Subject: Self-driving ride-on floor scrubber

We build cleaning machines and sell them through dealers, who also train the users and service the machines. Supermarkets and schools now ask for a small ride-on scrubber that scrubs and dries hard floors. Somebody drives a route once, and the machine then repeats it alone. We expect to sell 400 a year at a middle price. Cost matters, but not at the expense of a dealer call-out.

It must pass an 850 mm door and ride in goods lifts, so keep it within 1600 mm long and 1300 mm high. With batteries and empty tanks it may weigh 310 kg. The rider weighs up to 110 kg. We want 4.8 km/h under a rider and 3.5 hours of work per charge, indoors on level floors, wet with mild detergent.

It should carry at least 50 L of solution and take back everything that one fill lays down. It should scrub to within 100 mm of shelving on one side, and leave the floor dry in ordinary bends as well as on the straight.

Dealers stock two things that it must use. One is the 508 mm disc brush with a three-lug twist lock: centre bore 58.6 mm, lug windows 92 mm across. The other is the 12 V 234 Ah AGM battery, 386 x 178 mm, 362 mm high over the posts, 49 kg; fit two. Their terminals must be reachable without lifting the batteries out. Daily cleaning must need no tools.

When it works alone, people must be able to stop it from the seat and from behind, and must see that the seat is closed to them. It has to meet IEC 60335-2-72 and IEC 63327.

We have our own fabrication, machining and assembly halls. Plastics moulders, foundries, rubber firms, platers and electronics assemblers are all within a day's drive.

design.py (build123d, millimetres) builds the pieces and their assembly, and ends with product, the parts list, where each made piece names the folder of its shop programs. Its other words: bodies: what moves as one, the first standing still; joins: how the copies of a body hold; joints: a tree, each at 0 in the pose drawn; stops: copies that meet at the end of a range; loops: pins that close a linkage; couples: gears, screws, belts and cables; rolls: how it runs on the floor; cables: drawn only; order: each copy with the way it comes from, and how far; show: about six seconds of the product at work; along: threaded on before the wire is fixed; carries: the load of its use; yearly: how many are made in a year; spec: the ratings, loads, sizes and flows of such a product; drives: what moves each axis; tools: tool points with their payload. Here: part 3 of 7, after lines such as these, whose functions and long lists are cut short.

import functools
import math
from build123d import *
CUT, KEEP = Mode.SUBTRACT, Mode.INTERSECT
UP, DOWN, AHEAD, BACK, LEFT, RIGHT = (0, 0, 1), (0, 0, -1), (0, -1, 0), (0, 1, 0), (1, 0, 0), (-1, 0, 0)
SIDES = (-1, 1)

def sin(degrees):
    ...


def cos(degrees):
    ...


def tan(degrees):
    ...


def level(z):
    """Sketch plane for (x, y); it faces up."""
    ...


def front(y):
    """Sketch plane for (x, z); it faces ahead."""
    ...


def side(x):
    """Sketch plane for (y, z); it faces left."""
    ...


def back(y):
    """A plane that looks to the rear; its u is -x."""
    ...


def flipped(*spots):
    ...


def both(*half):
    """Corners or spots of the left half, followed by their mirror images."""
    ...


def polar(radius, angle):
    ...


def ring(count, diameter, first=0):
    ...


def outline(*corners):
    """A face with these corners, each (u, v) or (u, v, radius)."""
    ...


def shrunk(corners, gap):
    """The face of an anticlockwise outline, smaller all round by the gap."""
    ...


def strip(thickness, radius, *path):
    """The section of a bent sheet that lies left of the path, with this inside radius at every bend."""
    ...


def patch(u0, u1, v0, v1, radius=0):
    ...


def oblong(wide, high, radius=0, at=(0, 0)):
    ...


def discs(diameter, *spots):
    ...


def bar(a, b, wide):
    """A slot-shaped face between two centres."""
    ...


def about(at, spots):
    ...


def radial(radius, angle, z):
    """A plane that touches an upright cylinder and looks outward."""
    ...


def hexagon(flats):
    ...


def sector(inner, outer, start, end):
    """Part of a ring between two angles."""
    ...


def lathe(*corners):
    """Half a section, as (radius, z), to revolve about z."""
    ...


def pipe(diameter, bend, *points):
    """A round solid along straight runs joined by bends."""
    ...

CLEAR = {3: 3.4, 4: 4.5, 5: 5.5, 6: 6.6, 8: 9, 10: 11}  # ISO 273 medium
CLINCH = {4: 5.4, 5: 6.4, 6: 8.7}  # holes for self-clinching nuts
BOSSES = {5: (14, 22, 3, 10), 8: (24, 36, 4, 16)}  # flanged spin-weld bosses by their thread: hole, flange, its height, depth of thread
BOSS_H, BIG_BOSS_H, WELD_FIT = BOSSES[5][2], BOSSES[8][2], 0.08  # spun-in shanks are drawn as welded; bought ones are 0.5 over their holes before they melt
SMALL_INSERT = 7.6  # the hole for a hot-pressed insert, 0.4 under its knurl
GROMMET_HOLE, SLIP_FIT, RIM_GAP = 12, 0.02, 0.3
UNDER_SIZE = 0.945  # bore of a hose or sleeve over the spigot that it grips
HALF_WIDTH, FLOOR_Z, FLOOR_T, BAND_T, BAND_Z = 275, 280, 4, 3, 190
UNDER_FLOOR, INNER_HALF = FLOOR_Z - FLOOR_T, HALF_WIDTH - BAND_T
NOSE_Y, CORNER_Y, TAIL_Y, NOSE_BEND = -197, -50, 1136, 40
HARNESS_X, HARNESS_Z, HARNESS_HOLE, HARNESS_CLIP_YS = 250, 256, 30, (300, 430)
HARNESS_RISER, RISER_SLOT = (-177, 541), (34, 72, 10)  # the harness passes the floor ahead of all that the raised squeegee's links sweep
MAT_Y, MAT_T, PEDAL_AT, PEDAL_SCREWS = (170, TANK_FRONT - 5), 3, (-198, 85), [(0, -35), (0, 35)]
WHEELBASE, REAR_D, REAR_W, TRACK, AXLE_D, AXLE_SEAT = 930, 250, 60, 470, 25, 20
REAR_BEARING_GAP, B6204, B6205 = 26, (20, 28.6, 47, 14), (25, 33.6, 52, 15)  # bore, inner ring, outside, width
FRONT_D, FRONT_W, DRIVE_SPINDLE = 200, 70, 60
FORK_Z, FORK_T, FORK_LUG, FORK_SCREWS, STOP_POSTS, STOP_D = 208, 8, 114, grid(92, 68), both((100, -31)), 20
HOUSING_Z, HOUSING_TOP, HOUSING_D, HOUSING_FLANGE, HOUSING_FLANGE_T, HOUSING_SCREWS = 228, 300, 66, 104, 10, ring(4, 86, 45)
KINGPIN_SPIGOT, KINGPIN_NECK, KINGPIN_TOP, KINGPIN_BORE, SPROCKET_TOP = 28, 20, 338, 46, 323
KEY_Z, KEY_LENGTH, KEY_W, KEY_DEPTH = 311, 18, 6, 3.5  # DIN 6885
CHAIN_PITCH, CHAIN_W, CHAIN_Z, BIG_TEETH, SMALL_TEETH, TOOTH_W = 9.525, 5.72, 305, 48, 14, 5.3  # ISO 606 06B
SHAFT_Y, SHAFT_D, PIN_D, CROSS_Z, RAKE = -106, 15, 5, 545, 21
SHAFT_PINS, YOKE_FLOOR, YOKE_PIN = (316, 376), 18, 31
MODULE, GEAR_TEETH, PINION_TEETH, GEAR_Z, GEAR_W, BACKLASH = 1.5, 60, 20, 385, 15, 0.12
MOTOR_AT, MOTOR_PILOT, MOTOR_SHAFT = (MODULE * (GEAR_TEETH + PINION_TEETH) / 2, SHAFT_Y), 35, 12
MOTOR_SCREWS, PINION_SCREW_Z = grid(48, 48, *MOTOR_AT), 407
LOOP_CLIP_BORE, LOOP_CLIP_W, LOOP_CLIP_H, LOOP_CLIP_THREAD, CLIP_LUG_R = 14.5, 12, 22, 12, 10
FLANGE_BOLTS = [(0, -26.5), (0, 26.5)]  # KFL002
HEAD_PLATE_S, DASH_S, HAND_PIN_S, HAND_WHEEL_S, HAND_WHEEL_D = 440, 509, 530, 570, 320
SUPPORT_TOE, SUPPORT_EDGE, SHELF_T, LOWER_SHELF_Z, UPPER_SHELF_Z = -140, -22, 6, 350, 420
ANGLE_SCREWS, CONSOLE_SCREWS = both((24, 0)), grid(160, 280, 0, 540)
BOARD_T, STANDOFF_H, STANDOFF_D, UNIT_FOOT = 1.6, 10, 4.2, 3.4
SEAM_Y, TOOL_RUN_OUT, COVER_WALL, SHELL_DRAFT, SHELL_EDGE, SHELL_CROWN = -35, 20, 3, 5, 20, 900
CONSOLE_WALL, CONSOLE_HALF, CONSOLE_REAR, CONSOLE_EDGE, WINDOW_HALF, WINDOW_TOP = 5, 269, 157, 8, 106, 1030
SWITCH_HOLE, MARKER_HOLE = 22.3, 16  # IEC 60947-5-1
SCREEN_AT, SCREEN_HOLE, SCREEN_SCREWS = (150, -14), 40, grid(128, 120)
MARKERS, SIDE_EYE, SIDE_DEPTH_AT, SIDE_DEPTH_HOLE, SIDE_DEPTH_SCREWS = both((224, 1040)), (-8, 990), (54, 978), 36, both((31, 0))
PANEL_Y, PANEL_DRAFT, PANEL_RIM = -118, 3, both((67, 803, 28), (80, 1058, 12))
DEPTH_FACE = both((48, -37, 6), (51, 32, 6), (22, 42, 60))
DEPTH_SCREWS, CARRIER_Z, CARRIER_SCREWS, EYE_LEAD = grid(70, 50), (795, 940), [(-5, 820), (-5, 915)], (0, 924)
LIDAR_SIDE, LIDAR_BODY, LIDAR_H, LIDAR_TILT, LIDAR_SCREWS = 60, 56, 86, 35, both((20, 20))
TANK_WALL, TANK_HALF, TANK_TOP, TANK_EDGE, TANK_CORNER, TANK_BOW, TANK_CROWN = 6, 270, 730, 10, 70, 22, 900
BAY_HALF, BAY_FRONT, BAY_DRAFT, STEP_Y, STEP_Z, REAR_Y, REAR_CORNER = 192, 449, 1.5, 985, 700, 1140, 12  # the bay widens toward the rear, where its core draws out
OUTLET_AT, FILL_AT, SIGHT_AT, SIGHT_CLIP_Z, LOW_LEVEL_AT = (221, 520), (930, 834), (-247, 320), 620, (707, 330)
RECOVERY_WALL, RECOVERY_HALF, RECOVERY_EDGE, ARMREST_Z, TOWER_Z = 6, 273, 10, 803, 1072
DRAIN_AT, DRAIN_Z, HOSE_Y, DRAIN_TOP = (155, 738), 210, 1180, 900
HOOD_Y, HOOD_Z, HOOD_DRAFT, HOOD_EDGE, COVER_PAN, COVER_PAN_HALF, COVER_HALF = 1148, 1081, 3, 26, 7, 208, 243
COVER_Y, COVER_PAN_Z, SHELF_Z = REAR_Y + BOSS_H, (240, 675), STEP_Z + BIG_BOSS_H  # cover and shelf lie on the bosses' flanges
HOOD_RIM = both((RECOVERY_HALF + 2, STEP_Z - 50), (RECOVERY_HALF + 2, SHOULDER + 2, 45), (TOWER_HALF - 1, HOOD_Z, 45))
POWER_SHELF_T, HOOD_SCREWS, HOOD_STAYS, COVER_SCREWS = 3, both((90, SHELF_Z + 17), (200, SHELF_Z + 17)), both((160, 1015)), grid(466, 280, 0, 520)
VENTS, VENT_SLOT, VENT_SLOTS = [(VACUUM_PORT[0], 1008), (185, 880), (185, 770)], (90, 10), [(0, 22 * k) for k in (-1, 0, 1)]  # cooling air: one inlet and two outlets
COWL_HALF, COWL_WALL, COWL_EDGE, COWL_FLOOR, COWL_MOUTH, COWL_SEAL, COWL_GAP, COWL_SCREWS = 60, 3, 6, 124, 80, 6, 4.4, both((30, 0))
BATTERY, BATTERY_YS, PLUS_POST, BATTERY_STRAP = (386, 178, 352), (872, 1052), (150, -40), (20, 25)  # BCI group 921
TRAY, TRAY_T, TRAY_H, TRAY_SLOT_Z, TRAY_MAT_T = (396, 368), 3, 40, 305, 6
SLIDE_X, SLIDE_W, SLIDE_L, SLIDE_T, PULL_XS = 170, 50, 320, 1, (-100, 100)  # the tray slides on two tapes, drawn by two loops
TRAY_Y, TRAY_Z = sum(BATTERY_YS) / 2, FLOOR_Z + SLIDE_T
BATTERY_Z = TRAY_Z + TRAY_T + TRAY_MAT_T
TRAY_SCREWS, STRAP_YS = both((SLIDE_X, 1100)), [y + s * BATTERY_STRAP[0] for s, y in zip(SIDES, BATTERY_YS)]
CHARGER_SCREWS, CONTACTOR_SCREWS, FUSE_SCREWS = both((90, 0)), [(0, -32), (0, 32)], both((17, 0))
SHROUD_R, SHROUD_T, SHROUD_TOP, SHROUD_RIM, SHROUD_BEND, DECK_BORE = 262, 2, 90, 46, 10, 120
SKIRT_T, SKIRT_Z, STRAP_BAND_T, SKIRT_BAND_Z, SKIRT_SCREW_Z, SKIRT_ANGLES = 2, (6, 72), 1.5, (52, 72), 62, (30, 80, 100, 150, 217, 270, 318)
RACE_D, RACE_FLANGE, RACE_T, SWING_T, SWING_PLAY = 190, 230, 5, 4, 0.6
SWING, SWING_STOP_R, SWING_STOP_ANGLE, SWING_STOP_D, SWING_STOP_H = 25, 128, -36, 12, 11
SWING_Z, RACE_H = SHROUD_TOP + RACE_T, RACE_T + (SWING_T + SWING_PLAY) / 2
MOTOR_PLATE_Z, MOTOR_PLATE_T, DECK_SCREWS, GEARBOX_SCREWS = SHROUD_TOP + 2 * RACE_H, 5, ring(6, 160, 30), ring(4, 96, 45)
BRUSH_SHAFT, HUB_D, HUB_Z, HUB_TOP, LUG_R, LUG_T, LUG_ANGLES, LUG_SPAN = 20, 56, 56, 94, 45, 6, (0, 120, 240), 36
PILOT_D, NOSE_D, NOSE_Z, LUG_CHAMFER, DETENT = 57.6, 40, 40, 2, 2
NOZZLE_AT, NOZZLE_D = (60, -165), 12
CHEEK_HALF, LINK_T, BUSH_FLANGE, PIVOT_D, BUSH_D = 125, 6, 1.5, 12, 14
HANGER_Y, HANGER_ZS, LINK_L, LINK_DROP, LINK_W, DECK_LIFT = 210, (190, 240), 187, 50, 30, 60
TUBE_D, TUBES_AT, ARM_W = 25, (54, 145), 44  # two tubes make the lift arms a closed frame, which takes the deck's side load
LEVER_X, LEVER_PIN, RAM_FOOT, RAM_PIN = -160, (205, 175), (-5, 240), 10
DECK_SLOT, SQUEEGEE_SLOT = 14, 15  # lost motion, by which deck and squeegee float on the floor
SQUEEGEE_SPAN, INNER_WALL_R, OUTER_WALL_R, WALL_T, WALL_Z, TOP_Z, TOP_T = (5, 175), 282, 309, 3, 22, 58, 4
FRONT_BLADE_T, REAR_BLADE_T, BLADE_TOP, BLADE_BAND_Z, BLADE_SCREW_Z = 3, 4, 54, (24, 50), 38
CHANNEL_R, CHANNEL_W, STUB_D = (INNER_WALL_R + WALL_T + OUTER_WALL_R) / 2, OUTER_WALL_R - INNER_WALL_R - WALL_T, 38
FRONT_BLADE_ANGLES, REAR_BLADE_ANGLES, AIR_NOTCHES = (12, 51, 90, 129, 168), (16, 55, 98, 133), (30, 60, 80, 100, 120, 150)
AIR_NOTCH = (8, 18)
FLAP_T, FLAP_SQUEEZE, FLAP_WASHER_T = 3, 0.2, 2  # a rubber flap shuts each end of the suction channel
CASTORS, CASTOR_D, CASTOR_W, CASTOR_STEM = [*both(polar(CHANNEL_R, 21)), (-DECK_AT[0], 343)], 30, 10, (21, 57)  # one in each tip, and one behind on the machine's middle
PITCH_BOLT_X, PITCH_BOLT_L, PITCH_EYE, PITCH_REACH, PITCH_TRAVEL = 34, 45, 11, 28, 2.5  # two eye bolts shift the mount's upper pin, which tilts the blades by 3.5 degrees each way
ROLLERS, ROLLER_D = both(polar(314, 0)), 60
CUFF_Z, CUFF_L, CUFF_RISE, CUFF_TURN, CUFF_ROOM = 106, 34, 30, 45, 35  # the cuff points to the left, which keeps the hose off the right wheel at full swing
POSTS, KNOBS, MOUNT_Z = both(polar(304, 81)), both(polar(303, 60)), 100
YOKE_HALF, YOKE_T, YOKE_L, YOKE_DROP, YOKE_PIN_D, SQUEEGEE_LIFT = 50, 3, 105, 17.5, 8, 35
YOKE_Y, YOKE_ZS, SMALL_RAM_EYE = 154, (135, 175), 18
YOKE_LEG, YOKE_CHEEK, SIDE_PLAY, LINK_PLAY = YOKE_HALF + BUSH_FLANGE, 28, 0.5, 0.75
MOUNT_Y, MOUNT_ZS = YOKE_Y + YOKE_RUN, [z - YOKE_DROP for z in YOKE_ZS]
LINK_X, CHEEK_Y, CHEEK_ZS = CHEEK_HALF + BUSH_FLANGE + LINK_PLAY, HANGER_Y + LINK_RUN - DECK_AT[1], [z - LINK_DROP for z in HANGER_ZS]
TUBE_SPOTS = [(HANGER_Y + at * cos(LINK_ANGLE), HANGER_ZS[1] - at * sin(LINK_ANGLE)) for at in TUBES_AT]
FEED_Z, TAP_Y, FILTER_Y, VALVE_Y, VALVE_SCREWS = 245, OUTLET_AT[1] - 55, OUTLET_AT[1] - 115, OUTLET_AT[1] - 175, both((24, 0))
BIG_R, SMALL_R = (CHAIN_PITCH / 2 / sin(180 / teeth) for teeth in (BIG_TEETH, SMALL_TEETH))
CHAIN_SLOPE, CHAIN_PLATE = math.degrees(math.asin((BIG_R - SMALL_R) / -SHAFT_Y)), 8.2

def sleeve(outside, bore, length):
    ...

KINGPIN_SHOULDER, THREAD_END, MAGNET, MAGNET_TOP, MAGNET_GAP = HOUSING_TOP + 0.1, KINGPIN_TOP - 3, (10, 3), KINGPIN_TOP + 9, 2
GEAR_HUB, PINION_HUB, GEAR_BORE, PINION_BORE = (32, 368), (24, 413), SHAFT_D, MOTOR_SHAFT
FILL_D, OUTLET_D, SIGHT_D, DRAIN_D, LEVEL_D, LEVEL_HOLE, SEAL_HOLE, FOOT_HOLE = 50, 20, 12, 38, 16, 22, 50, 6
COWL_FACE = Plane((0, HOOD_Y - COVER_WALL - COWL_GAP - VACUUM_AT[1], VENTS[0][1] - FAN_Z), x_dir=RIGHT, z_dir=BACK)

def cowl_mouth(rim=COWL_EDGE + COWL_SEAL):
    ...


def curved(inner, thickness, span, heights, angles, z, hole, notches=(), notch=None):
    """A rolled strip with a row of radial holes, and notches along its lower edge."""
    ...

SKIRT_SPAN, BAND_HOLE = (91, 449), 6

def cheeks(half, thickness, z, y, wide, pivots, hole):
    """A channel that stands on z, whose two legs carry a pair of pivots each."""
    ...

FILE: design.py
def make_cheek_tie():  # welded between the motor plate's cheeks, so that both take a side load
    with BuildPart() as tie:
        extrude(level(sum(CHEEK_ZS) / 2) * oblong(2 * (CHEEK_HALF - MOTOR_PLATE_T), LINK_W, at=(0, CHEEK_Y)), amount=LINK_T / 2, both=True)
    return tie.part


def make_swing_stop():
    with BuildPart() as post:
        extrude(discs(SWING_STOP_D), amount=SWING_STOP_H)
    return post.part


HUB_BORE, HUB_KEYWAY = BRUSH_SHAFT, BRUSH_SHAFT / 2 + 2.8


def make_brush_hub():  # its cone finds the brush's bore before the lugs meet their windows
    bore, seat, pilot, lugs = HUB_BORE / 2, 16, PILOT_D / 2, HUB_Z + LUG_T
    with BuildPart() as hub:
        revolve(lathe((bore, HUB_Z), (seat, HUB_Z), (seat, NOSE_Z), (NOSE_D / 2, NOSE_Z), (pilot, HUB_Z - 4), (pilot, HUB_Z), (LUG_R - LUG_CHAMFER, HUB_Z), (LUG_R, HUB_Z + LUG_CHAMFER),
                      (LUG_R, lugs), (HUB_D / 2, lugs), (HUB_D / 2, HUB_TOP), (bore, HUB_TOP)), Axis.Z)
        for a in LUG_ANGLES:
            extrude(level(HUB_Z) * hub_gap(a), amount=LUG_T, mode=CUT)
        extrude(level(HUB_Z) * patch(0, HUB_KEYWAY, -KEY_W / 2, KEY_W / 2), amount=HUB_TOP - HUB_Z, mode=CUT)  # DIN 6885 keyway
    return hub.part


def hub_gap(angle):
    """What is milled away between two lugs."""
    start, end, root = angle + LUG_SPAN / 2, angle + 120 - LUG_SPAN / 2, HUB_D / 2 + 1
    gap = sector(root, LUG_R + 15, start, end)
    return gap.fillet_2d(6, [v for v in gap.vertices() if math.hypot(v.X, v.Y) < root + 1])


def make_deck_link():
    with BuildPart() as link:
        extrude(Plane.YZ * bar((0, 0), (LINK_L, 0), LINK_W), amount=LINK_T / 2, both=True)
        extrude(Plane.YZ * discs(BUSH_D, (0, 0), (LINK_L, 0)), amount=LINK_T, both=True, mode=CUT)
    return link.part


def make_lift_arm():
    tubes = [(at, 0) for at in TUBES_AT]
    with BuildPart() as arm:
        extrude(Plane.YZ * (bar((0, 0), (LINK_L, 0), LINK_W) + bar(*tubes, ARM_W)), amount=LINK_T / 2, both=True)
        extrude(Plane.YZ * discs(BUSH_D, (0, 0), (LINK_L, 0)), amount=LINK_T, both=True, mode=CUT)
        extrude(Plane.YZ * discs(6, *tubes), amount=LINK_T, both=True, mode=CUT)  # vent the tubes
    return arm.part


def make_lift_tube():
    return sleeve(TUBE_D, TUBE_D - 6, 2 * LINK_X)


def make_lift_lever():
    slack = tuple(Vector(LEVER_PIN) + (Vector(RAM_FOOT) - Vector(LEVER_PIN)).normalized() * DECK_SLOT)[:2]  # the deck floats by this slot
    with BuildPart() as lever:
        extrude(side(LEVER_X) * (bar(TUBE_SPOTS[0], LEVER_PIN, LINK_W) + discs(TUBE_D + 15, TUBE_SPOTS[0]) + bar(LEVER_PIN, slack, LINK_W)), amount=LINK_T / 2, both=True)
        extrude(side(LEVER_X) * (discs(TUBE_D + 0.3, TUBE_SPOTS[0]) + bar(LEVER_PIN, slack, RAM_PIN + 0.2)), amount=LINK_T, both=True, mode=CUT)
    return lever.part


# ---------------------------------------------------------------- squeegee, about the brush axis

def make_swing_plate():
    horn = SWING_STOP_ANGLE + math.degrees(math.asin(SWING_STOP_D / 2 / SWING_STOP_R)) + SWING  # meets a stop at the end of the swing
    with BuildPart() as plate:
        add(cheeks(YOKE_HALF, SWING_T, SWING_Z, YOKE_Y, YOKE_CHEEK, YOKE_ZS, YOKE_PIN_D + 0.1))
        extrude(level(SWING_Z) * (discs(240) + sector(RACE_D / 2, 136, horn, 180 - horn) + patch(2 * SWING_T - YOKE_HALF + 4, YOKE_HALF - 2 * SWING_T - 4, 0, YOKE_Y)), amount=SWING_T)
        extrude(level(SWING_Z) * discs(RACE_D + 1.5), amount=SWING_T, mode=CUT)
    return plate.part


def make_squeegee_yoke():
    half, web, neck = YOKE_LEG + SIDE_PLAY + YOKE_T, 21, 50
    with BuildPart() as yoke:
        extrude(front(YOKE_L / 2) * strip(YOKE_T, YOKE_T, (half, 0), (half, web), (-half, web), (-half, 0)), amount=neck / 2, both=True)
        for s in SIDES:
            extrude(side(s * (half - YOKE_T / 2)) * bar((0, 0), (YOKE_L, 0), 22), amount=YOKE_T / 2, both=True)
        extrude(Plane.YZ * discs(YOKE_PIN_D + 2, (0, 0), (YOKE_L, 0)), amount=half, both=True, mode=CUT)
    return yoke.part


def make_squeegee_mount():
    x, y, neck, start = *POSTS[0], YOKE_HALF - 2 * SWING_T - 2, MOUNT_Y + YOKE_CHEEK / 2
    with BuildPart() as mount:
        add(cheeks(YOKE_HALF, SWING_T, MOUNT_Z, MOUNT_Y, YOKE_CHEEK, MOUNT_ZS, YOKE_PIN_D + 0.1))
        for s in SIDES:
            extrude(level(MOUNT_Z) * outline((s * CUFF_ROOM, start + 20), (s * 26, start + 11), (s * 26, MOUNT_Y), (s * neck, MOUNT_Y), (s * neck, start + 6, 3), (s * (x + 18), start + 6, 8), (s * (x + 18), y + 16, 5), (s * CUFF_ROOM, y + 16, 14)), amount=SWING_T)
            extrude(side(s * (YOKE_HALF - SWING_T / 2)) * oblong(PITCH_REACH, YOKE_CHEEK, at=(MOUNT_Y + PITCH_REACH / 2, MOUNT_ZS[1])), amount=SWING_T / 2, both=True)
        extrude(Plane.YZ * bar(*((MOUNT_Y + s * PITCH_TRAVEL, MOUNT_ZS[1]) for s in SIDES), YOKE_PIN_D + 0.3), amount=YOKE_HALF, both=True, mode=CUT)
    return mount.part


PITCH_BRIDGE, PITCH_BOLTS = back(MOUNT_Y + PITCH_REACH), both((PITCH_BOLT_X, MOUNT_ZS[1]))


def make_pitch_bridge():  # its legs are welded to the mount beside the posts, and lead the squeegee's drag into the cheeks
    foot, heel, (low, high) = MOUNT_Z + SWING_T, YOKE_HALF + 12, (MOUNT_ZS[1] + s * YOKE_CHEEK / 2 for s in SIDES)
    with BuildPart() as bridge:
        extrude(PITCH_BRIDGE * outline(*both((CUFF_ROOM, low, 10), (CUFF_ROOM, foot), (heel, foot), (heel, high, 10))), amount=SWING_T)
        extrude(PITCH_BRIDGE * discs(CLEAR[8], *PITCH_BOLTS), amount=SWING_T, mode=CUT)
    return bridge.part


def make_squeegee_arm():
    with BuildPart() as arm:
        extrude(bar(POSTS[0], KNOBS[0], 30), amount=SWING_T / 2, both=True)
        extrude(bar(*about(KNOBS[0], [(0, 0), (0, 30)]), CLEAR[8]), amount=SWING_T, both=True, mode=CUT)  # open to the rear, so that the squeegee breaks away
    return arm.part


def make_actuator_spacer():
    return sleeve(16, YOKE_PIN_D + 0.3, YOKE_HALF - SWING_T - SMALL_RAM_EYE / 2 - 0.4)


def make_rod_spacer():
    return sleeve(16, YOKE_PIN_D + 0.3, PITCH_BOLT_X - (PITCH_EYE + SMALL_RAM_EYE) / 2 - 0.4)


def make_squeegee_top():
    with BuildPart() as top:
        extrude(level(TOP_Z) * sector(INNER_WALL_R - 6, OUTER_WALL_R + 12, *SQUEEGEE_SPAN), amount=TOP_T)
        for x, y in ROLLERS:
            extrude(level(TOP_Z) * bar((x, y), (math.copysign(CHANNEL_R - 2, x), 42), 34), amount=TOP_T)
        extrude(level(TOP_Z) * bar((CASTORS[2][0], CHANNEL_R), CASTORS[2], 30), amount=TOP_T)
        extrude(level(TOP_Z) * (oblong(32, 23, 11, (0, CHANNEL_R)) + discs(8, *ROLLERS, *KNOBS) + discs(CLEAR[8], *CASTORS)), amount=TOP_T, mode=CUT)
    return top.part


FRONT_BAND_R, REAR_BAND_R = INNER_WALL_R - FRONT_BLADE_T - STRAP_BAND_T, OUTER_WALL_R + WALL_T + REAR_BLADE_T
INNER_WALL = (INNER_WALL_R, WALL_T, SQUEEGEE_SPAN, (WALL_Z, TOP_Z), FRONT_BLADE_ANGLES, BLADE_SCREW_Z, CLINCH[5])
OUTER_WALL = (OUTER_WALL_R, WALL_T, SQUEEGEE_SPAN, (WALL_Z, TOP_Z), REAR_BLADE_ANGLES, BLADE_SCREW_Z, CLINCH[5])
FRONT_BLADE = (INNER_WALL_R - FRONT_BLADE_T, FRONT_BLADE_T, SQUEEGEE_SPAN, (0, BLADE_TOP), FRONT_BLADE_ANGLES, BLADE_SCREW_Z, BAND_HOLE, AIR_NOTCHES, AIR_NOTCH)
REAR_BLADE = (OUTER_WALL_R + WALL_T, REAR_BLADE_T, SQUEEGEE_SPAN, (0, BLADE_TOP), REAR_BLADE_ANGLES, BLADE_SCREW_Z, BAND_HOLE)
FRONT_BAND = (FRONT_BAND_R, STRAP_BAND_T, SQUEEGEE_SPAN, BLADE_BAND_Z, FRONT_BLADE_ANGLES, BLADE_SCREW_Z, BAND_HOLE)
REAR_BAND = (REAR_BAND_R, STRAP_BAND_T, SQUEEGEE_SPAN, BLADE_BAND_Z, REAR_BLADE_ANGLES, BLADE_SCREW_Z, BAND_HOLE)


def make_inner_wall():
    return curved(*INNER_WALL)


def make_outer_wall():
    return curved(*OUTER_WALL)


def make_end_cap():
    with BuildPart() as cap:
        extrude(Plane.XZ * oblong(CHANNEL_W - 0.1, TOP_Z - WALL_Z, at=(CHANNEL_R, (TOP_Z + WALL_Z) / 2)), amount=WALL_T / 2, both=True)
        extrude(Plane.XZ * discs(CLINCH[5], (CHANNEL_R, BLADE_SCREW_Z)), amount=WALL_T, both=True, mode=CUT)
    return cap.part

def make_end_flap():
    """Lies on the end cap, and reaches the floor between the blades' tips."""
    neck, foot, shoulder = CHANNEL_W / 2 - 0.3, CHANNEL_W / 2 + WALL_T + FLAP_SQUEEZE, WALL_Z - 0.2
    with BuildPart() as flap:
        extrude(Plane.XZ * outline(*about((CHANNEL_R, 0), both((foot, 0), (foot, shoulder), (neck, shoulder), (neck, BLADE_TOP)))), amount=FLAP_T / 2, both=True)
        extrude(Plane.XZ * discs(BAND_HOLE, (CHANNEL_R, BLADE_SCREW_Z)), amount=FLAP_T, both=True, mode=CUT)
    return flap.part


STUB_H = 22


def make_suction_stub():
    return sleeve(STUB_D, STUB_D - 3, STUB_H)


def make_squeegee_post():
    with BuildPart() as post:
        extrude(discs(20), amount=MOUNT_Z - TOP_Z - TOP_T - SWING_T)
    return post.part


def make_front_blade():
    return curved(*FRONT_BLADE)


def make_rear_blade():
    return curved(*REAR_BLADE)


def make_front_band():
    return curved(*FRONT_BAND)


def make_rear_band():
    return curved(*REAR_BAND)


ROLLER_H, ROLLER_BORE = 19.6, 10.2


def make_end_roller():
    r, bore = ROLLER_D / 2, ROLLER_BORE / 2
    with BuildPart() as roller:
        revolve(lathe((bore, 0), (r - 2, 0), (r, 2), (r, ROLLER_H - 2), (r - 2, ROLLER_H), (bore, ROLLER_H)), Axis.Z)
    return roller.part


# ---------------------------------------------------------------- bought: standard parts

HEADS = {"ISO7380": {4: (7.6, 2.2), 5: (9.5, 2.75), 6: (10.5, 3.3), 8: (14, 4.4), 10: (17.5, 5.5)}, "ISO4762": {5: (8.5, 5), 6: (10, 6), 8: (13, 8)},
         "ISO7045": {3: (5.6, 2.4)}}
LOCK_NUTS = {4: (7, 3.2, 5), 5: (8, 4.7, 6.2), 6: (10, 5.2, 7), 8: (13, 6.8, 9.2)}  # ISO 10511: flats, thread, height
CLINCH_NUTS = {4: (7.9, 2), 5: (8.7, 2), 6: (11, 4)}  # body: diameter, height


@functools.cache
def make_screw(name):
    kind, size = name.split()
    d, length = map(float, size.lstrip("M").split("x"))
    head, high = HEADS[kind][d]
    crown = [(head / 2, high - 0.5), (head / 2 - 0.5, high)] if kind == "ISO4762" else [(head / 2, 0.2 * high), (0.42 * head, 0.6 * high), (0.26 * head, high)]
    with BuildPart() as screw:
        revolve(lathe((0, -length), (d / 2 - 0.5, -length), (d / 2, 0.5 - length), (d / 2, 0), (head / 2, 0), *crown, (0, high)), Axis.Z)
        extrude(level(high) * hexagon(d * (0.8 if kind == "ISO4762" else 0.6)), amount=-0.55 * high, mode=CUT)
    return screw.part


def turned(*corners):
    with BuildPart() as part:
        revolve(lathe(*corners), Axis.Z)
    return part.part


def rod(diameter, start, end):
    with BuildPart() as part:
        extrude(level(start) * discs(diameter), amount=end - start)
    return part.part


def make_inner_ring(size):
    return sleeve(size[1], size[0], size[3])


def make_outer_ring(size):
    return sleeve(size[2], size[1] + 0.1, size[3])


def make_shoulder_screw(d, length, thread, thread_length):
    with BuildPart() as screw:
        revolve(lathe((0, -length - thread_length), (thread / 2, -length - thread_length), (thread / 2, -length), (d / 2 - 0.03, -length), (d / 2 - 0.03, 0), (d / 2 + 3, 0), (d / 2 + 3, 0.7 * d), (0, 0.7 * d)), Axis.Z)
        extrude(level(0.7 * d) * hexagon(d / 2), amount=-0.4 * d, mode=CUT)
    return screw.part


def make_flanged_bush(bore, length):
    return turned((bore / 2 + 0.02, -BUSH_FLANGE), (bore / 2 + 4, -BUSH_FLANGE), (bore / 2 + 4, 0), (bore / 2 + 1, 0), (bore / 2 + 1, length), (bore / 2 + 0.02, length))


CLIPS = {6: (12, 0.7), 8: (16, 1)}  # DIN 6799: outside, thickness


def make_clevis_pin(d, grip):
    r, groove, end = d / 2 - 0.03, d / 2 - 1, grip + CLIPS[d - 2][1] + 0.05
    return turned((0, -end - 3), (r - 0.8, -end - 3), (r, -end - 2.2), (r, -end), (groove, -end), (groove, -grip), (r, -grip), (r, 0), (r + 3, 0), (r + 3, 3), (0, 3))


def make_e_clip(groove):
    with BuildPart() as clip:
        extrude(discs(CLIPS[groove][0]) - discs(groove) - patch(0, groove + 1, -0.42 * groove, 0.42 * groove), amount=CLIPS[groove][1])
    return clip.part


def make_nut(d, flats, high):
    with BuildPart() as nut:
        extrude(hexagon(flats) - discs(d), amount=high)
    return nut.part


def make_lock_nut(d):
    flats, steel, high = LOCK_NUTS[d]
    with BuildPart() as nut:
        add(make_nut(d, flats, steel))
        revolve(lathe((d / 2, steel), (0.47 * flats, steel), (0.4 * flats, high), (d / 2, high)), Axis.Z)
    return nut.part


def make_clinch_nut(d):
    body, high = CLINCH_NUTS[d]
    return turned((d / 2, -0.9), (CLINCH[d] / 2, -0.9), (CLINCH[d] / 2, 0), (body / 2, 0), (body / 2, high), (d / 2, high))


def make_stud(d, length):
    return turned((0, 0), (d / 2, 0), (d / 2, length - 0.5), (d / 2 - 0.5, length), (0, length))


def make_sprocket_key():
    with BuildPart() as key:
        extrude(side(KINGPIN_NECK / 2 - KEY_DEPTH) * oblong(KEY_W + 0.02, KEY_LENGTH, KEY_W / 2, (0, KEY_Z)), amount=KEY_W)
    return key.part


def make_grommet(hole, bore, wall):
    r = hole / 2
    return turned((bore / 2, 1.5), (bore / 2, -wall - 2), (r, -wall - 2), (r + 0.6, -wall), (r + 0.2, -wall), (r + 0.2, 0), (r + 2.5, 0), (r + 2.5, 1.5))


def make_riser_grommet():
    wide, high, radius = RISER_SLOT
    with BuildPart() as grommet:
        for gap, start, end in ((2, 0, 1), (0.2, -FLOOR_T, 0), (0.6, -FLOOR_T - 1, -FLOOR_T)):
            extrude(level(start) * oblong(wide + 2 * gap, high + 2 * gap, radius + gap), amount=end - start)
        extrude(oblong(wide - 3, high - 3, radius - 1.5), amount=FLOOR_T + 1, both=True, mode=CUT)
    return grommet.part


def make_harness_clip():
    with BuildPart() as clip:
        extrude(Plane.XZ * (discs(30) + patch(13, INNER_HALF - HARNESS_X, -4, 4) - discs(27)), amount=2.5, both=True)
        extrude(side(INNER_HALF - HARNESS_X) * oblong(28, 28, 3), amount=-3)
    return clip.part


def make_loop_clip():
    r = LOOP_CLIP_BORE / 2 + 2.5
    screw_z = LOOP_CLIP_H + r + 4
    with BuildPart() as clip:
        extrude(discs(LOOP_CLIP_W - 1), amount=LOOP_CLIP_H)
        extrude(Plane.YZ * (discs(2 * r, (0, LOOP_CLIP_H)) + patch(-2, 2, LOOP_CLIP_H, screw_z + 5)), amount=LOOP_CLIP_W / 2, both=True)
        extrude(Plane.XZ * discs(7, (0, screw_z)), amount=5, both=True)  # head and nut of the screw that draws it shut
        extrude(Plane.YZ * discs(LOOP_CLIP_BORE, (0, LOOP_CLIP_H)), amount=LOOP_CLIP_W, both=True, mode=CUT)
        extrude(discs(6), amount=LOOP_CLIP_THREAD, mode=CUT)
    return clip.part


def make_insert():
    """Pressed in hot from inside, so that its screw draws the flange against the wall."""
    r, bore, deep, flange = (SMALL_INSERT + WELD_FIT) / 2, 2.5, 9, CONSOLE_WALL + 1.5  # the crests of the knurl lie in the melted wall
    return turned((bore, 0), (r, 0), (r, -CONSOLE_WALL), (6.5, -CONSOLE_WALL), (6.5, -flange), (r, -flange), (r, -deep - 2), (0, -deep - 2), (0, -deep), (bore, -deep))


def make_weld_boss(d):
    hole, flange, high, deep = BOSSES[d]
    r, floor = (hole + WELD_FIT) / 2, high - deep
    return turned((d / 2, high), (flange / 2, high), (flange / 2, 0), (r, 0), (r, -TANK_WALL), (r - 2, floor - 3), (0, floor - 3), (0, floor), (d / 2, floor))


STAY_L = HOOD_Y - COVER_WALL - STEP_Y - BOSS_H


def make_hood_stay():
    with BuildPart() as stay:
        extrude(hexagon(10), amount=STAY_L)
        extrude(discs(5), amount=-8)
        extrude(level(STAY_L) * discs(5), amount=-10, mode=CUT)
    return stay.part


def make_hood_seal():
    start, wide = STEP_Y - 3, 20  # pressed 3 into the backs of the tanks
    gap = COVER_WALL + (start - STEP_Y + TOOL_RUN_OUT) * tan(HOOD_DRAFT)
    with BuildPart() as seal:
        extrude(front(start) * shrunk(HOOD_RIM, gap), amount=-10, taper=HOOD_DRAFT)
        extrude(front(start) * shrunk(HOOD_RIM, gap + wide), amount=-10, mode=CUT)
        split(bisect_by=level(STEP_Z + 4), keep=Keep.TOP)
    return seal.part


def make_louvre():
    wide, high = VENT_SLOT
    with BuildPart() as louvre:
        extrude(oblong(wide + 20, 80, 6), amount=1.5)
        for _, v in VENT_SLOTS:
            extrude(Plane.YZ * outline((v - 7, 0), (v + 11, 0), (v - 7, 12)), amount=wide / 2 + 1.5, both=True)
            extrude(Plane.YZ * outline((v - 7, 0), (v + 8, 0), (v - 7, 10)), amount=wide / 2, both=True, mode=CUT)
    return louvre.part


def make_cowl_seal():
    with BuildPart() as seal:
        extrude(COWL_FACE.offset(COWL_GAP) * (cowl_mouth(COWL_EDGE) - cowl_mouth()), amount=-COWL_SEAL)
    return seal.part


def make_edge_trim():
    with BuildPart() as trim:
        extrude(Plane.YZ * (patch(-1.5, 8, -1.5, POWER_SHELF_T + 1.5, 1.4) - patch(0, 9, 0, POWER_SHELF_T)), amount=32, both=True)
    return trim.part


# ---------------------------------------------------------------- bought: wheels and steering

def make_rear_wheel():
    seat, near, far, rim = (B6204[2] - 0.08) / 2, REAR_BEARING_GAP / 2, REAR_W / 2, REAR_D / 2 - 25
    half = [(20, near), (seat, near), (seat, far), (34, far), (36, 5), (rim - 8, 5), (rim - 6, far), (rim, far)]
    return turned(*half, *((r, -z) for r, z in reversed(half)))


def tyre(diameter, wide):
    r, half = diameter / 2, wide / 2
    grooves = [corner for z in (-half / 3, half / 3) for corner in ((r, z - 1.5), (r - 2.5, z), (r, z + 1.5))]
    return turned((r - 25, -half), (r, -half, 8), *grooves, (r, half, 8), (r - 25, half))


def make_drive_wheel():
    half, rim = FRONT_W / 2, FRONT_D / 2 - 25
    return turned((DRIVE_SPINDLE / 2 + 0.03, -half - 2.8), (45, -half - 2.8), (50, -half), (rim, -half), (rim, half), (50, half), (45, half + 2.8), (DRIVE_SPINDLE / 2 + 0.03, half + 2.8))


AXLE_PLANE, CHEEK_IN, CHEEK_OUT = Plane((0, 0, FRONT_D / 2), x_dir=BACK, z_dir=LEFT), FRONT_W / 2 + 3, FRONT_W / 2 + 19


def make_drive_gearbox():
    top = FORK_Z - FRONT_D / 2
    with BuildPart() as case:
        extrude(AXLE_PLANE.offset(-CHEEK_OUT) * patch(-56, 56, -56, 70, 36), amount=-54)
        fillet(case.faces().sort_by(Axis.X)[0].edges(), 12)
        extrude(AXLE_PLANE.offset(-CHEEK_OUT - 7) * (patch(-60, 60, -60, 74) - patch(-54.5, 54.5, -54.5, 68.5, 34.5)), amount=-1.5, mode=CUT)  # the seam of the gear cover
        extrude(AXLE_PLANE * discs(DRIVE_SPINDLE), amount=CHEEK_IN, both=True)
        for x in (-CHEEK_OUT, CHEEK_IN):
            extrude(AXLE_PLANE.offset(x) * outline((-46, top), (-46, -46, 44), (46, -46, 44), (46, top)), amount=CHEEK_OUT - CHEEK_IN)
        extrude(level(FORK_Z) * discs(8, *FORK_SCREWS), amount=-18, mode=CUT)
    return case.part


def make_traction_motor():
    return turned((0, CHEEK_OUT), (45, CHEEK_OUT), (45, 64), (43, 64), (43, 122), (45, 122), (45, 132), (0, 132))


def make_traction_brake():
    with BuildPart() as brake:
        revolve(lathe((0, 132), (38, 132), (38, 140), (30, 140), (30, 143), (38, 143), (38, 158), (20, 158), (20, 168), (0, 168)), Axis.Z)
        extrude(level(150) * patch(-5, 5, 30, 47), amount=3)  # release lever
        extrude(level(140) * discs(7, *ring(6, 66)), amount=22)  # the screws that span its air gap, and their heads
    return brake.part


def sprocket_face(teeth, r):
    step, land = 360 / teeth, math.degrees(0.6 / r)
    return outline(*(corner for k in range(teeth) for corner in ((*polar(r - 5, k * step), 2.4), polar(r + 3.6, (k + 0.5) * step - land), polar(r + 3.6, (k + 0.5) * step + land))))


def make_fork_sprocket():
    with BuildPart() as wheel:
        extrude(level(CHAIN_Z) * sprocket_face(BIG_TEETH, BIG_R), amount=TOOTH_W / 2, both=True)
        revolve(lathe((0, KINGPIN_SHOULDER), (16.5, KINGPIN_SHOULDER), (16.5, CHAIN_Z), (25, CHAIN_Z), (25, SPROCKET_TOP), (0, SPROCKET_TOP)), Axis.Z)
        extrude(level(HOUSING_TOP) * (discs(KINGPIN_NECK + 0.04) + patch(0, KINGPIN_NECK / 2 + 2.8, -KEY_W / 2 - 0.02, KEY_W / 2 + 0.02)), amount=30, mode=CUT)
    return wheel.part


def make_shaft_sprocket():
    with BuildPart() as wheel:
        extrude(level(CHAIN_Z) * sprocket_face(SMALL_TEETH, SMALL_R), amount=TOOTH_W / 2, both=True)
        revolve(lathe((0, CHAIN_Z), (10.5, CHAIN_Z), (10.5, CHAIN_Z + 7), (14, CHAIN_Z + 7), (14, SPROCKET_TOP + 2), (0, SPROCKET_TOP + 2)), Axis.Z)
        extrude(level(HOUSING_TOP) * discs(GEAR_BORE), amount=30, mode=CUT)
        extrude(Plane.XZ * discs(PIN_D, (0, SHAFT_PINS[0])), amount=20, both=True, mode=CUT)
    return wheel.part


def make_chain():
    big, small, slope = BIG_R, SMALL_R, CHAIN_SLOPE

    def loop(gap):
        a, b = Vector(polar(big + gap, -slope)), Vector(polar(small + gap, -slope)) + Vector(0, SHAFT_Y)
        c, d = Vector(-b.X, b.Y), Vector(-a.X, a.Y)
        return Face(Wire([Edge.make_three_point_arc(a, (0, big + gap), d), Edge.make_line(d, c), Edge.make_three_point_arc(c, (0, SHAFT_Y - small - gap), b), Edge.make_line(b, a)]))

    rollers = [tuple(Vector(polar(big, -slope)) + Vector(polar(38 + k * CHAIN_PITCH, -90 - slope)))[:2] for k in range(4)]
    middle = CHAIN_Z - (CHAIN_W - TOOTH_W) / 2  # its upper plates lie on the teeth
    with BuildPart() as chain:
        extrude(level(middle) * discs(6.35, *both(*rollers)), amount=CHAIN_W / 2, both=True)
        for s in SIDES:
            extrude(level(middle + s * CHAIN_W / 2) * (loop(CHAIN_PLATE / 2) - loop(-CHAIN_PLATE / 2)), amount=2.3, dir=(0, 0, s))
    return chain.part


FLANGE_T, COLLAR_SEAT = 5.5, radial(SHAFT_D / 2 + 4, -60, 16.2)


def make_flange_bearing():
    with BuildPart() as housing:
        extrude(bar(*FLANGE_BOLTS, 15) + outline((16, 0), (0, 33, 5), (-16, 0), (0, -33, 5)), amount=FLANGE_T)
        extrude(discs(36), amount=13)
        extrude(discs(24) + discs(CLEAR[6], *FLANGE_BOLTS), amount=13, mode=CUT)
        revolve(lathe((11, 4), (14, 4), (14, 9), (11, 9)), Axis.Z, mode=CUT)
    return housing.part


def make_bearing_insert():
    with BuildPart() as insert:
        revolve(lathe((SHAFT_D / 2, 1), (11.95, 1), (11.95, 4.05), (13.95, 4.05), (13.95, 8.95), (11.95, 8.95), (11.95, 19.5), (SHAFT_D / 2, 19.5)), Axis.Z)
        extrude(COLLAR_SEAT * discs(4), amount=6, both=True, mode=CUT)
    return insert.part


def make_joint_yoke():
    with BuildPart() as yoke:
        extrude(level(16) * discs(32), amount=26)
        for s in SIDES:
            extrude(side(s * 13) * outline((-6.5, 17), (-6.5, -6.5, 6.5), (6.5, -6.5, 6.5), (6.5, 17)), amount=2, both=True)
        extrude(level(YOKE_FLOOR) * discs(GEAR_BORE), amount=30, mode=CUT)
        extrude(Plane.YZ * discs(8.05), amount=20, both=True, mode=CUT)
        extrude(Plane.XZ * discs(PIN_D, (0, YOKE_PIN)), amount=20, both=True, mode=CUT)
        extrude(Plane.YZ * discs(PIN_D, (0, YOKE_PIN)), amount=20, both=True, mode=CUT)
    return yoke.part


def make_joint_cross():
    with BuildPart() as cross:
        for plane in (Plane.YZ, Plane.XZ):
            extrude(plane * discs(8), amount=15, both=True)
            extrude(plane * oblong(10, 10), amount=10.9, both=True)
    return cross.part


def make_hand_wheel():
    rim, foot = HAND_WHEEL_D / 2 - 12, DASH_S + 4
    with BuildPart() as wheel:
        revolve(lathe((0, foot), (22, foot), (25, 538), (42, 545, 4), (42, 566, 10), (0, 568)), Axis.Z)
        revolve(Plane.XZ * discs(24, (rim, HAND_WHEEL_S)), Axis.Z)
        for angle in (30, 150, 270):
            extrude((Plane.XZ * bar((30, 553), (rim - 3, HAND_WHEEL_S - 1), 13)).rotate(Axis.Z, angle), amount=19, both=True)
        extrude(level(foot) * discs(GEAR_BORE), amount=HAND_PIN_S + 16 - foot, mode=CUT)
        extrude(Plane.XZ * discs(PIN_D, (0, HAND_PIN_S)), amount=30, both=True, mode=CUT)
    return wheel.part


SHELF_FACE = UPPER_SHELF_Z + SHELF_T


def make_steering_motor():
    with BuildPart() as motor:
        revolve(lathe((6.03, -4), (MOTOR_PILOT / 2, -4), (MOTOR_PILOT / 2, 0), (26, 0), (26, 58), (24, 58), (24, 148), (14, 152), (0, 152), (0, 15), (6.03, 15)), Axis.Z)
        extrude(oblong(60, 60, 6) - discs(30) - discs(CLEAR[5], *about((-MOTOR_AT[0], -SHAFT_Y), MOTOR_SCREWS)), amount=6)
    return motor.part


def make_steering_motor_shaft():
    with BuildPart() as shaft:
        extrude(level(GEAR_Z - 1) * discs(MOTOR_SHAFT - SLIP_FIT), amount=SHELF_FACE + 15 - GEAR_Z + 1)
        extrude(level(GEAR_Z - 1) * patch(5, 7, -6, 6), amount=31, mode=CUT)
    return shaft.part


def make_angle_sensor():
    face = MAGNET_TOP + MAGNET_GAP - LOWER_SHELF_Z - SHELF_T
    with BuildPart() as sensor:
        revolve(lathe((0, face), (12, face), (12, 0), (18, 0), (18, 14), (0, 14)), Axis.Z)
        extrude(bar(*ANGLE_SCREWS, 12) - discs(CLEAR[4], *ANGLE_SCREWS), amount=3)
    return sensor.part


def make_pedal_base():
    with BuildPart() as base:
        extrude(patch(-24, 24, -50, 66, 6), amount=10)
        for s in SIDES:
            extrude(side(s * 21) * outline((42, 5), (64, 5), (64, 27, 9), (42, 27, 9)), amount=3, both=True)
        extrude(Plane.YZ * discs(8, PEDAL_PIVOT), amount=20, both=True)
        extrude(discs(5, *PEDAL_SCREWS), amount=9.5, mode=CUT)
    return base.part


PEDAL_PIVOT, PEDAL_ANGLE = (53, 18), 13


def make_pedal_treadle():
    slope = Plane((0, *PEDAL_PIVOT), x_dir=LEFT, z_dir=(0, sin(PEDAL_ANGLE), cos(PEDAL_ANGLE)))
    with BuildPart() as treadle:
        extrude(Plane.YZ * discs(15, PEDAL_PIVOT), amount=17.8, both=True)
        extrude(slope.offset(-1) * outline(*both((17.8, 0), (17.8, -16), (24, -24), (24, -104, 4))[::-1]), amount=8)
        extrude(slope.offset(-1) * oblong(48, 24, 4, (0, -92)), amount=-7)
        for k in range(7):
            extrude(slope.offset(7) * oblong(42, 4, at=(0, -32 - 11 * k)), amount=1.5)
        extrude(Plane.YZ * discs(8.1, PEDAL_PIVOT), amount=20, both=True, mode=CUT)
    return treadle.part


# ---------------------------------------------------------------- bought: sensors and electrics

def make_lidar():
    with BuildPart() as body:
        extrude(oblong(LIDAR_SIDE, LIDAR_SIDE, 9), amount=LIDAR_BODY - 12)
        extrude(discs(LIDAR_SIDE - 0.4), amount=LIDAR_BODY)
        extrude(discs(4, *LIDAR_SCREWS), amount=8, mode=CUT)
    return body.part


def make_lidar_window():
    return turned((0, LIDAR_BODY), (27, LIDAR_BODY), (24, LIDAR_H, 3), (0, LIDAR_H))


DEPTH_L, DEPTH_GLASS = SEAM_Y - PANEL_Y + 3, (62, 66)


def make_depth_camera():
    with BuildPart() as camera:
        extrude(oblong(84, 62, 5), amount=40)
        extrude(level(40) * outline(*DEPTH_FACE), amount=DEPTH_L - 40)
        extrude(level(DEPTH_L) * oblong(*DEPTH_GLASS, 5), amount=-4, mode=CUT)
        extrude(level(DEPTH_L) * Sketch([oblong(8, 7, at=(s * 41, 11 * k - 28.5)) for s in SIDES for k in range(6)]), amount=-14, mode=CUT)  # cooling ribs
        extrude(discs(4, *DEPTH_SCREWS), amount=8, mode=CUT)
    return camera.part


def tile(wide, high, radius, start, end):
    with BuildPart() as part:
        extrude(level(start) * oblong(wide, high, radius), amount=end - start)
    return part.part


BARREL, BEACON_BARREL, BARREL_THREAD, RING_NUT_H, MARKER_DEPTH = 22, 30, 14, 5, 14


def panel_part(barrel, depth, *top):
    """A round unit that a ring nut holds in a hole; top is what stands on the panel, from its rim inward."""
    r = barrel / 2
    return turned((0, -depth), (r - 1, -depth), (r - 1, -BARREL_THREAD - 1), (r, -BARREL_THREAD), (r, 0), *top)


def make_camera():
    return panel_part(BARREL, 26, (15, 0), (15, 1.5), (13, 2.5), (9, 2.5), (6, -1), (0, 0))


def make_marker_lamp(wall):
    r = MARKER_HOLE / 2 - 0.05
    return turned((0, -MARKER_DEPTH), (r - 1, -MARKER_DEPTH), (r - 1, -wall - 5), (r + 0.55, -wall - 0.1), (r, -wall - 0.1), (r, 0), (11.5, 0), (11.5, 2), (9, 4), (7, 4), (7, 9, 4.5), (0, 9))


def make_stop_switch():
    return panel_part(BARREL, 40, (15, 0), (15, 19), (13, 22), (0, 22))


def make_stop_cap():
    return turned((0, 22), (15, 22), (16, 26), (18, 45, 2), (0, 46))


def make_push_button():
    return panel_part(BARREL, 35, (14, 0), (14, 3), (10, 4), (10, 6, 1), (0, 6))


def make_key_switch():
    with BuildPart() as switch:
        add(panel_part(BARREL, 35, (14, 0), (13, 6), (0, 6)))
        extrude(Plane.XZ * outline((-4, 5), (4, 5), (4, 12), (11, 14), (11, 32, 8), (-11, 32, 8), (-11, 14), (-4, 12)), amount=1.5, both=True)
    return switch.part


def make_beacon_base():
    return panel_part(BEACON_BARREL, 16, (32, 0), (29, 23), (26, 26), (0, 26))


def make_beacon_lens():
    return turned((23, 26), (26, 26), (25, 90, 12), (0, 90), (0, 87), (22.2, 87, 9))


def make_level_switch():
    return turned((0, -46), (6, -46), (6, -16), (LEVEL_D / 2, -10), (LEVEL_D / 2, 1.5), (12, 1.5), (12, 4), (5, 4), (5, 7), (0, 7))


SCREEN_DEPTH, SIDE_DEPTH_L = 24, 40


def bezel_unit(hole, depth, flange, screws, face, high):
    """A flat unit whose round back goes through a hole."""
    with BuildPart() as unit:
        extrude(discs(hole - 1), amount=-depth)
        extrude(oblong(*flange, 8) - discs(CLEAR[5], *screws), amount=3)
        extrude(oblong(*face, 6), amount=high)
        extrude(level(high) * oblong(face[0] - 12, face[1] - 12, 2), amount=-1, mode=CUT)
    return unit.part


def make_touchscreen():
    return bezel_unit(SCREEN_HOLE, SCREEN_DEPTH, (142, 166), SCREEN_SCREWS, (112, 164), 11)


def make_side_depth_camera():
    return bezel_unit(SIDE_DEPTH_HOLE, SIDE_DEPTH_L, (78, 42), SIDE_DEPTH_SCREWS, (50, 40), 4)


def cased(foot, body, screws, fins=0):
    """A boxed unit on a flange."""
    with BuildPart() as unit:
        extrude(oblong(*foot, 4) - discs(CLEAR[4], *screws), amount=UNIT_FOOT)
        extrude(oblong(*body[:2], 4), amount=body[2])
        for k in range(fins):
            extrude(level(body[2]) * oblong(body[0] / fins / 2, body[1], at=((k + 0.5) * body[0] / fins - body[0] / 2, 0)), amount=-8, mode=CUT)
    return unit.part


def make_contactor():
    with BuildPart() as unit:
        add(cased((40, 76), (40, 50, 52), CONTACTOR_SCREWS))
        extrude(level(52) * discs(8, (0, -13), (0, 13)), amount=14)
    return unit.part


def make_fuse_holder():
    with BuildPart() as unit:
        add(cased((46, 44), (22, 44, 22), FUSE_SCREWS))
        extrude(level(22) * discs(8, (0, -14), (0, 14)), amount=14)
    return unit.part


def make_main_fuse():
    with BuildPart() as unit:
        extrude(patch(-11, 11, -11, 40, 4) - discs(CLEAR[8]), amount=3)
        extrude(patch(-11, 11, 18, 40, 4), amount=26)
    return unit.part


def make_battery():
    with BuildPart() as battery:
        extrude(oblong(BATTERY[0] - 4, BATTERY[1] - 4, 8), amount=BATTERY[2] - 30)
        extrude(level(BATTERY[2] - 30) * oblong(*BATTERY[:2], 8), amount=30)
        extrude(level(BATTERY[2]) * (discs(19.5, PLUS_POST) + discs(18, *flipped(PLUS_POST)) - discs(8, *both(PLUS_POST))), amount=10)
    return battery.part


def make_battery_strap():
    half, out, lip, top, t = BATTERY[0] / 2, TRAY[0] / 2, TRAY_Z + TRAY_H, BATTERY_Z + BATTERY[2], 1.5
    with BuildPart() as strap:
        extrude(Plane.XZ * outline((0, top), (half, top), (half, top - 30), (out, lip), (out + t, lip), (half + t, top - 30), (half + t, top + t), (0, top + t)), amount=BATTERY_STRAP[1] / 2, both=True)
        extrude(Plane.XZ * (patch(out - TRAY_T - t, out + t, TRAY_SLOT_Z - t, lip + t) - patch(out - TRAY_T, out, TRAY_SLOT_Z, lip)), amount=BATTERY_STRAP[1] / 2, both=True)  # loop through the tray's slot
        mirror(about=Plane.YZ)
        extrude(level(top) * oblong(44, BATTERY_STRAP[1] + 7, 3), amount=9)  # cam buckle
    return strap.part


def make_pull_loop():
    rear, lip, top, t = TRAY_Y + TRAY[1] / 2, TRAY_Z + TRAY_H, TRAY_SLOT_Z + 150, 1.5
    with BuildPart() as loop:
        extrude(Plane.YZ * patch(rear - TRAY_T - t, rear + t, TRAY_SLOT_Z - t, top + t), amount=BATTERY_STRAP[1] / 2, both=True)
        for low, high in ((TRAY_SLOT_Z, lip), (lip + 20, top)):  # the eye through the tray's slot, and above its seam the loop for the hand
            extrude(Plane.YZ * patch(rear - TRAY_T, rear, low, high), amount=BATTERY_STRAP[1], both=True, mode=CUT)
    return loop.part


def make_slide_tape():
    with BuildPart() as tape:
        extrude(level(FLOOR_Z) * (patch(-SLIDE_W / 2, SLIDE_W / 2, TAIL_Y - SLIDE_L, TAIL_Y) - discs(8, (0, TRAY_SCREWS[0][1]))), amount=SLIDE_T)
    return tape.part


# ---------------------------------------------------------------- bought: water and air

def hose(outside, bore, bend, *points):
    with BuildPart() as part:
        add(pipe(outside, bend, *points))
        add(pipe(bore, bend, *points), mode=CUT)
    return part.part


FEED_BORE, TAP_HALF, FILTER_HALF, VALVE_HALF, PLUNGER_Z, PLUNGER_STROKE = 10, 25, 35, 25, FEED_Z - 22, 12
FEED = Plane((OUTLET_AT[0], 0, FEED_Z), x_dir=RIGHT, z_dir=BACK)


def make_outlet_elbow():
    with BuildPart() as elbow:
        add(hose(OUTLET_D, FEED_BORE, 14, (*OUTLET_AT, FLOOR_Z + TANK_WALL), (*OUTLET_AT, FEED_Z), (OUTLET_AT[0], TAP_Y + TAP_HALF, FEED_Z)))
        extrude(level(FLOOR_Z) * (discs(30, OUTLET_AT) - discs(FEED_BORE, OUTLET_AT)), amount=-3)
        extrude(FEED.offset(TAP_Y + TAP_HALF) * discs(14), amount=10, mode=CUT)
    return elbow.part


def make_shut_off_tap():
    with BuildPart() as tap:
        extrude(Plane.XZ * oblong(28, 30, 6), amount=TAP_HALF, both=True)
        extrude(back(TAP_HALF) * discs(14), amount=10)
        extrude(front(-TAP_HALF) * discs(14), amount=-10, mode=CUT)
        extrude(Plane.XZ * discs(FEED_BORE), amount=2 * TAP_HALF, both=True, mode=CUT)
        extrude(discs(20.04), amount=9.02, both=True, mode=CUT)
        extrude(discs(10.04), amount=-15, mode=CUT)
    return tap.part


def make_tap_plug():
    with BuildPart() as plug:
        extrude(discs(20), amount=9, both=True)
        extrude(discs(10), amount=-16)
        extrude(level(-16) * bar((0, 0), (0, 30), 12), amount=-8)  # lever
        extrude(Plane.XZ * discs(FEED_BORE), amount=TAP_HALF, both=True, mode=CUT)
    return plug.part


def make_solution_filter():
    with BuildPart() as strainer:
        extrude(FEED.offset(FILTER_Y) * oblong(36, 32, 6), amount=FILTER_HALF, both=True)
        extrude(FEED.offset(FILTER_Y) * discs(14), amount=FILTER_HALF + 10, both=True)
        extrude(level(FEED_Z - 12) * discs(46, (OUTLET_AT[0], FILTER_Y)), amount=-44)
        extrude(level(FEED_Z) * discs(30, (OUTLET_AT[0], FILTER_Y)), amount=-52, mode=CUT)
        extrude(FEED.offset(FILTER_Y) * discs(FEED_BORE), amount=60, both=True, mode=CUT)
    return strainer.part


def make_solenoid_valve():
    at = (OUTLET_AT[0], VALVE_Y)
    with BuildPart() as valve:
        extrude(FEED.offset(VALVE_Y) * oblong(32, 32, 4), amount=VALVE_HALF, both=True)
        extrude(FEED.offset(VALVE_Y - VALVE_HALF) * discs(13), amount=-18)
        extrude(level(FEED_Z) * oblong(28, 24, at=at), amount=UNDER_FLOOR - FEED_Z)
        extrude(level(UNDER_FLOOR) * (oblong(60, 24, 4, at) - discs(CLEAR[4], *about(at, VALVE_SCREWS))), amount=-4)
        extrude(level(FEED_Z) * discs(30, at), amount=-54)
        extrude(FEED.offset(VALVE_Y) * discs(FEED_BORE - 2), amount=60, both=True, mode=CUT)
        extrude(FEED.offset(VALVE_Y + VALVE_HALF) * discs(14), amount=-10, mode=CUT)
        extrude(level(PLUNGER_Z) * discs(12.06, at), amount=16 + PLUNGER_STROKE, mode=CUT)
    return valve.part


def make_deck_nozzle():
    x, y = NOZZLE_AT
    with BuildPart() as nozzle:
        add(hose(NOZZLE_D, 8, 9, (x, y, SHROUD_TOP - 8), (x, y, SHROUD_TOP + 18), (x + 30, y, SHROUD_TOP + 18)))
        extrude(level(SHROUD_TOP) * (hexagon(17) - discs(8)).translate(NOZZLE_AT), amount=6)
        extrude(level(SHROUD_TOP - SHROUD_T - 0.1) * discs(NOZZLE_D + 1, NOZZLE_AT), amount=-3, taper=9)
        extrude(level(SHROUD_TOP) * discs(8, NOZZLE_AT), amount=-8, mode=CUT)
    return nozzle.part


def make_fill_neck():
    return turned((22, -TANK_WALL), (FILL_D / 2, -TANK_WALL), (FILL_D / 2, 0), (34, 0), (34, 3), (30, 3), (30, 22), (22, 22))


def make_fill_cap():
    with BuildPart() as cap:
        revolve(lathe((30, 6), (36, 6), (36, 26, 3), (0, 26), (0, 22), (30, 22)), Axis.Z)
        extrude(level(6) * discs(12, *ring(8, 79)), amount=22, mode=CUT)
        extrude(level(22) * discs(2), amount=4, mode=CUT)  # vent
    return cap.part


SIGHT_Y = COVER_Y + 17


def make_sight_elbow():
    x, z = SIGHT_AT
    with BuildPart() as elbow:
        add(hose(SIGHT_D + WELD_FIT, 8, 9, (x, REAR_Y - TANK_WALL, z), (x, SIGHT_Y, z), (x, SIGHT_Y, z + 34)))
        extrude(front(REAR_Y) * (discs(BOSSES[5][1], SIGHT_AT) - discs(8, SIGHT_AT)), amount=-BOSS_H)
    return elbow.part


def make_hose_clip(diameter, stand_off):
    with BuildPart() as clip:
        extrude(Plane.XZ * (discs(diameter + 3, (0, stand_off)) + patch(-8, 8, 0, stand_off - diameter / 4)), amount=8, both=True)
        extrude(Plane.XZ * (discs(diameter, (0, stand_off)) + oblong(0.85 * diameter, diameter, at=(0, stand_off + diameter / 2))), amount=8, both=True, mode=CUT)
        extrude(discs(CLEAR[5]), amount=3, mode=CUT)
        extrude(level(3) * discs(10.5), amount=stand_off + 4, mode=CUT)
    return clip.part


DRAIN_BARB = DRAIN_AT[1] + 38


def make_drain_elbow():
    x, y = DRAIN_AT
    with BuildPart() as elbow:
        add(hose(DRAIN_D, 27, 28, (x, y, FLOOR_Z + RECOVERY_WALL), (x, y, DRAIN_Z), (x, DRAIN_BARB, DRAIN_Z)))
        extrude(level(FLOOR_Z) * (discs(52, DRAIN_AT) - discs(27, DRAIN_AT)), amount=-3)
        extrude(front(DRAIN_BARB) * (discs(32, (x, DRAIN_Z)) - discs(27, (x, DRAIN_Z))), amount=-25)
    return elbow.part

def make_hose_clamp(hose_d):
    with BuildPart() as clamp:
        extrude(discs(hose_d + 1.2) + patch(-9, 9, -hose_d / 2 - 7, 2 - hose_d / 2), amount=9)
        extrude(discs(hose_d - 0.4), amount=9, mode=CUT)
    return clamp.part


def make_drain_hose():
    x = DRAIN_AT[0]
    return hose(40, 32 * UNDER_SIZE, 85, (x, DRAIN_BARB, DRAIN_Z), (x, HOSE_Y, DRAIN_Z), (x, HOSE_Y, DRAIN_TOP))


INLET_Y, SOCKET_Y = 915, HOOD_Y - 28
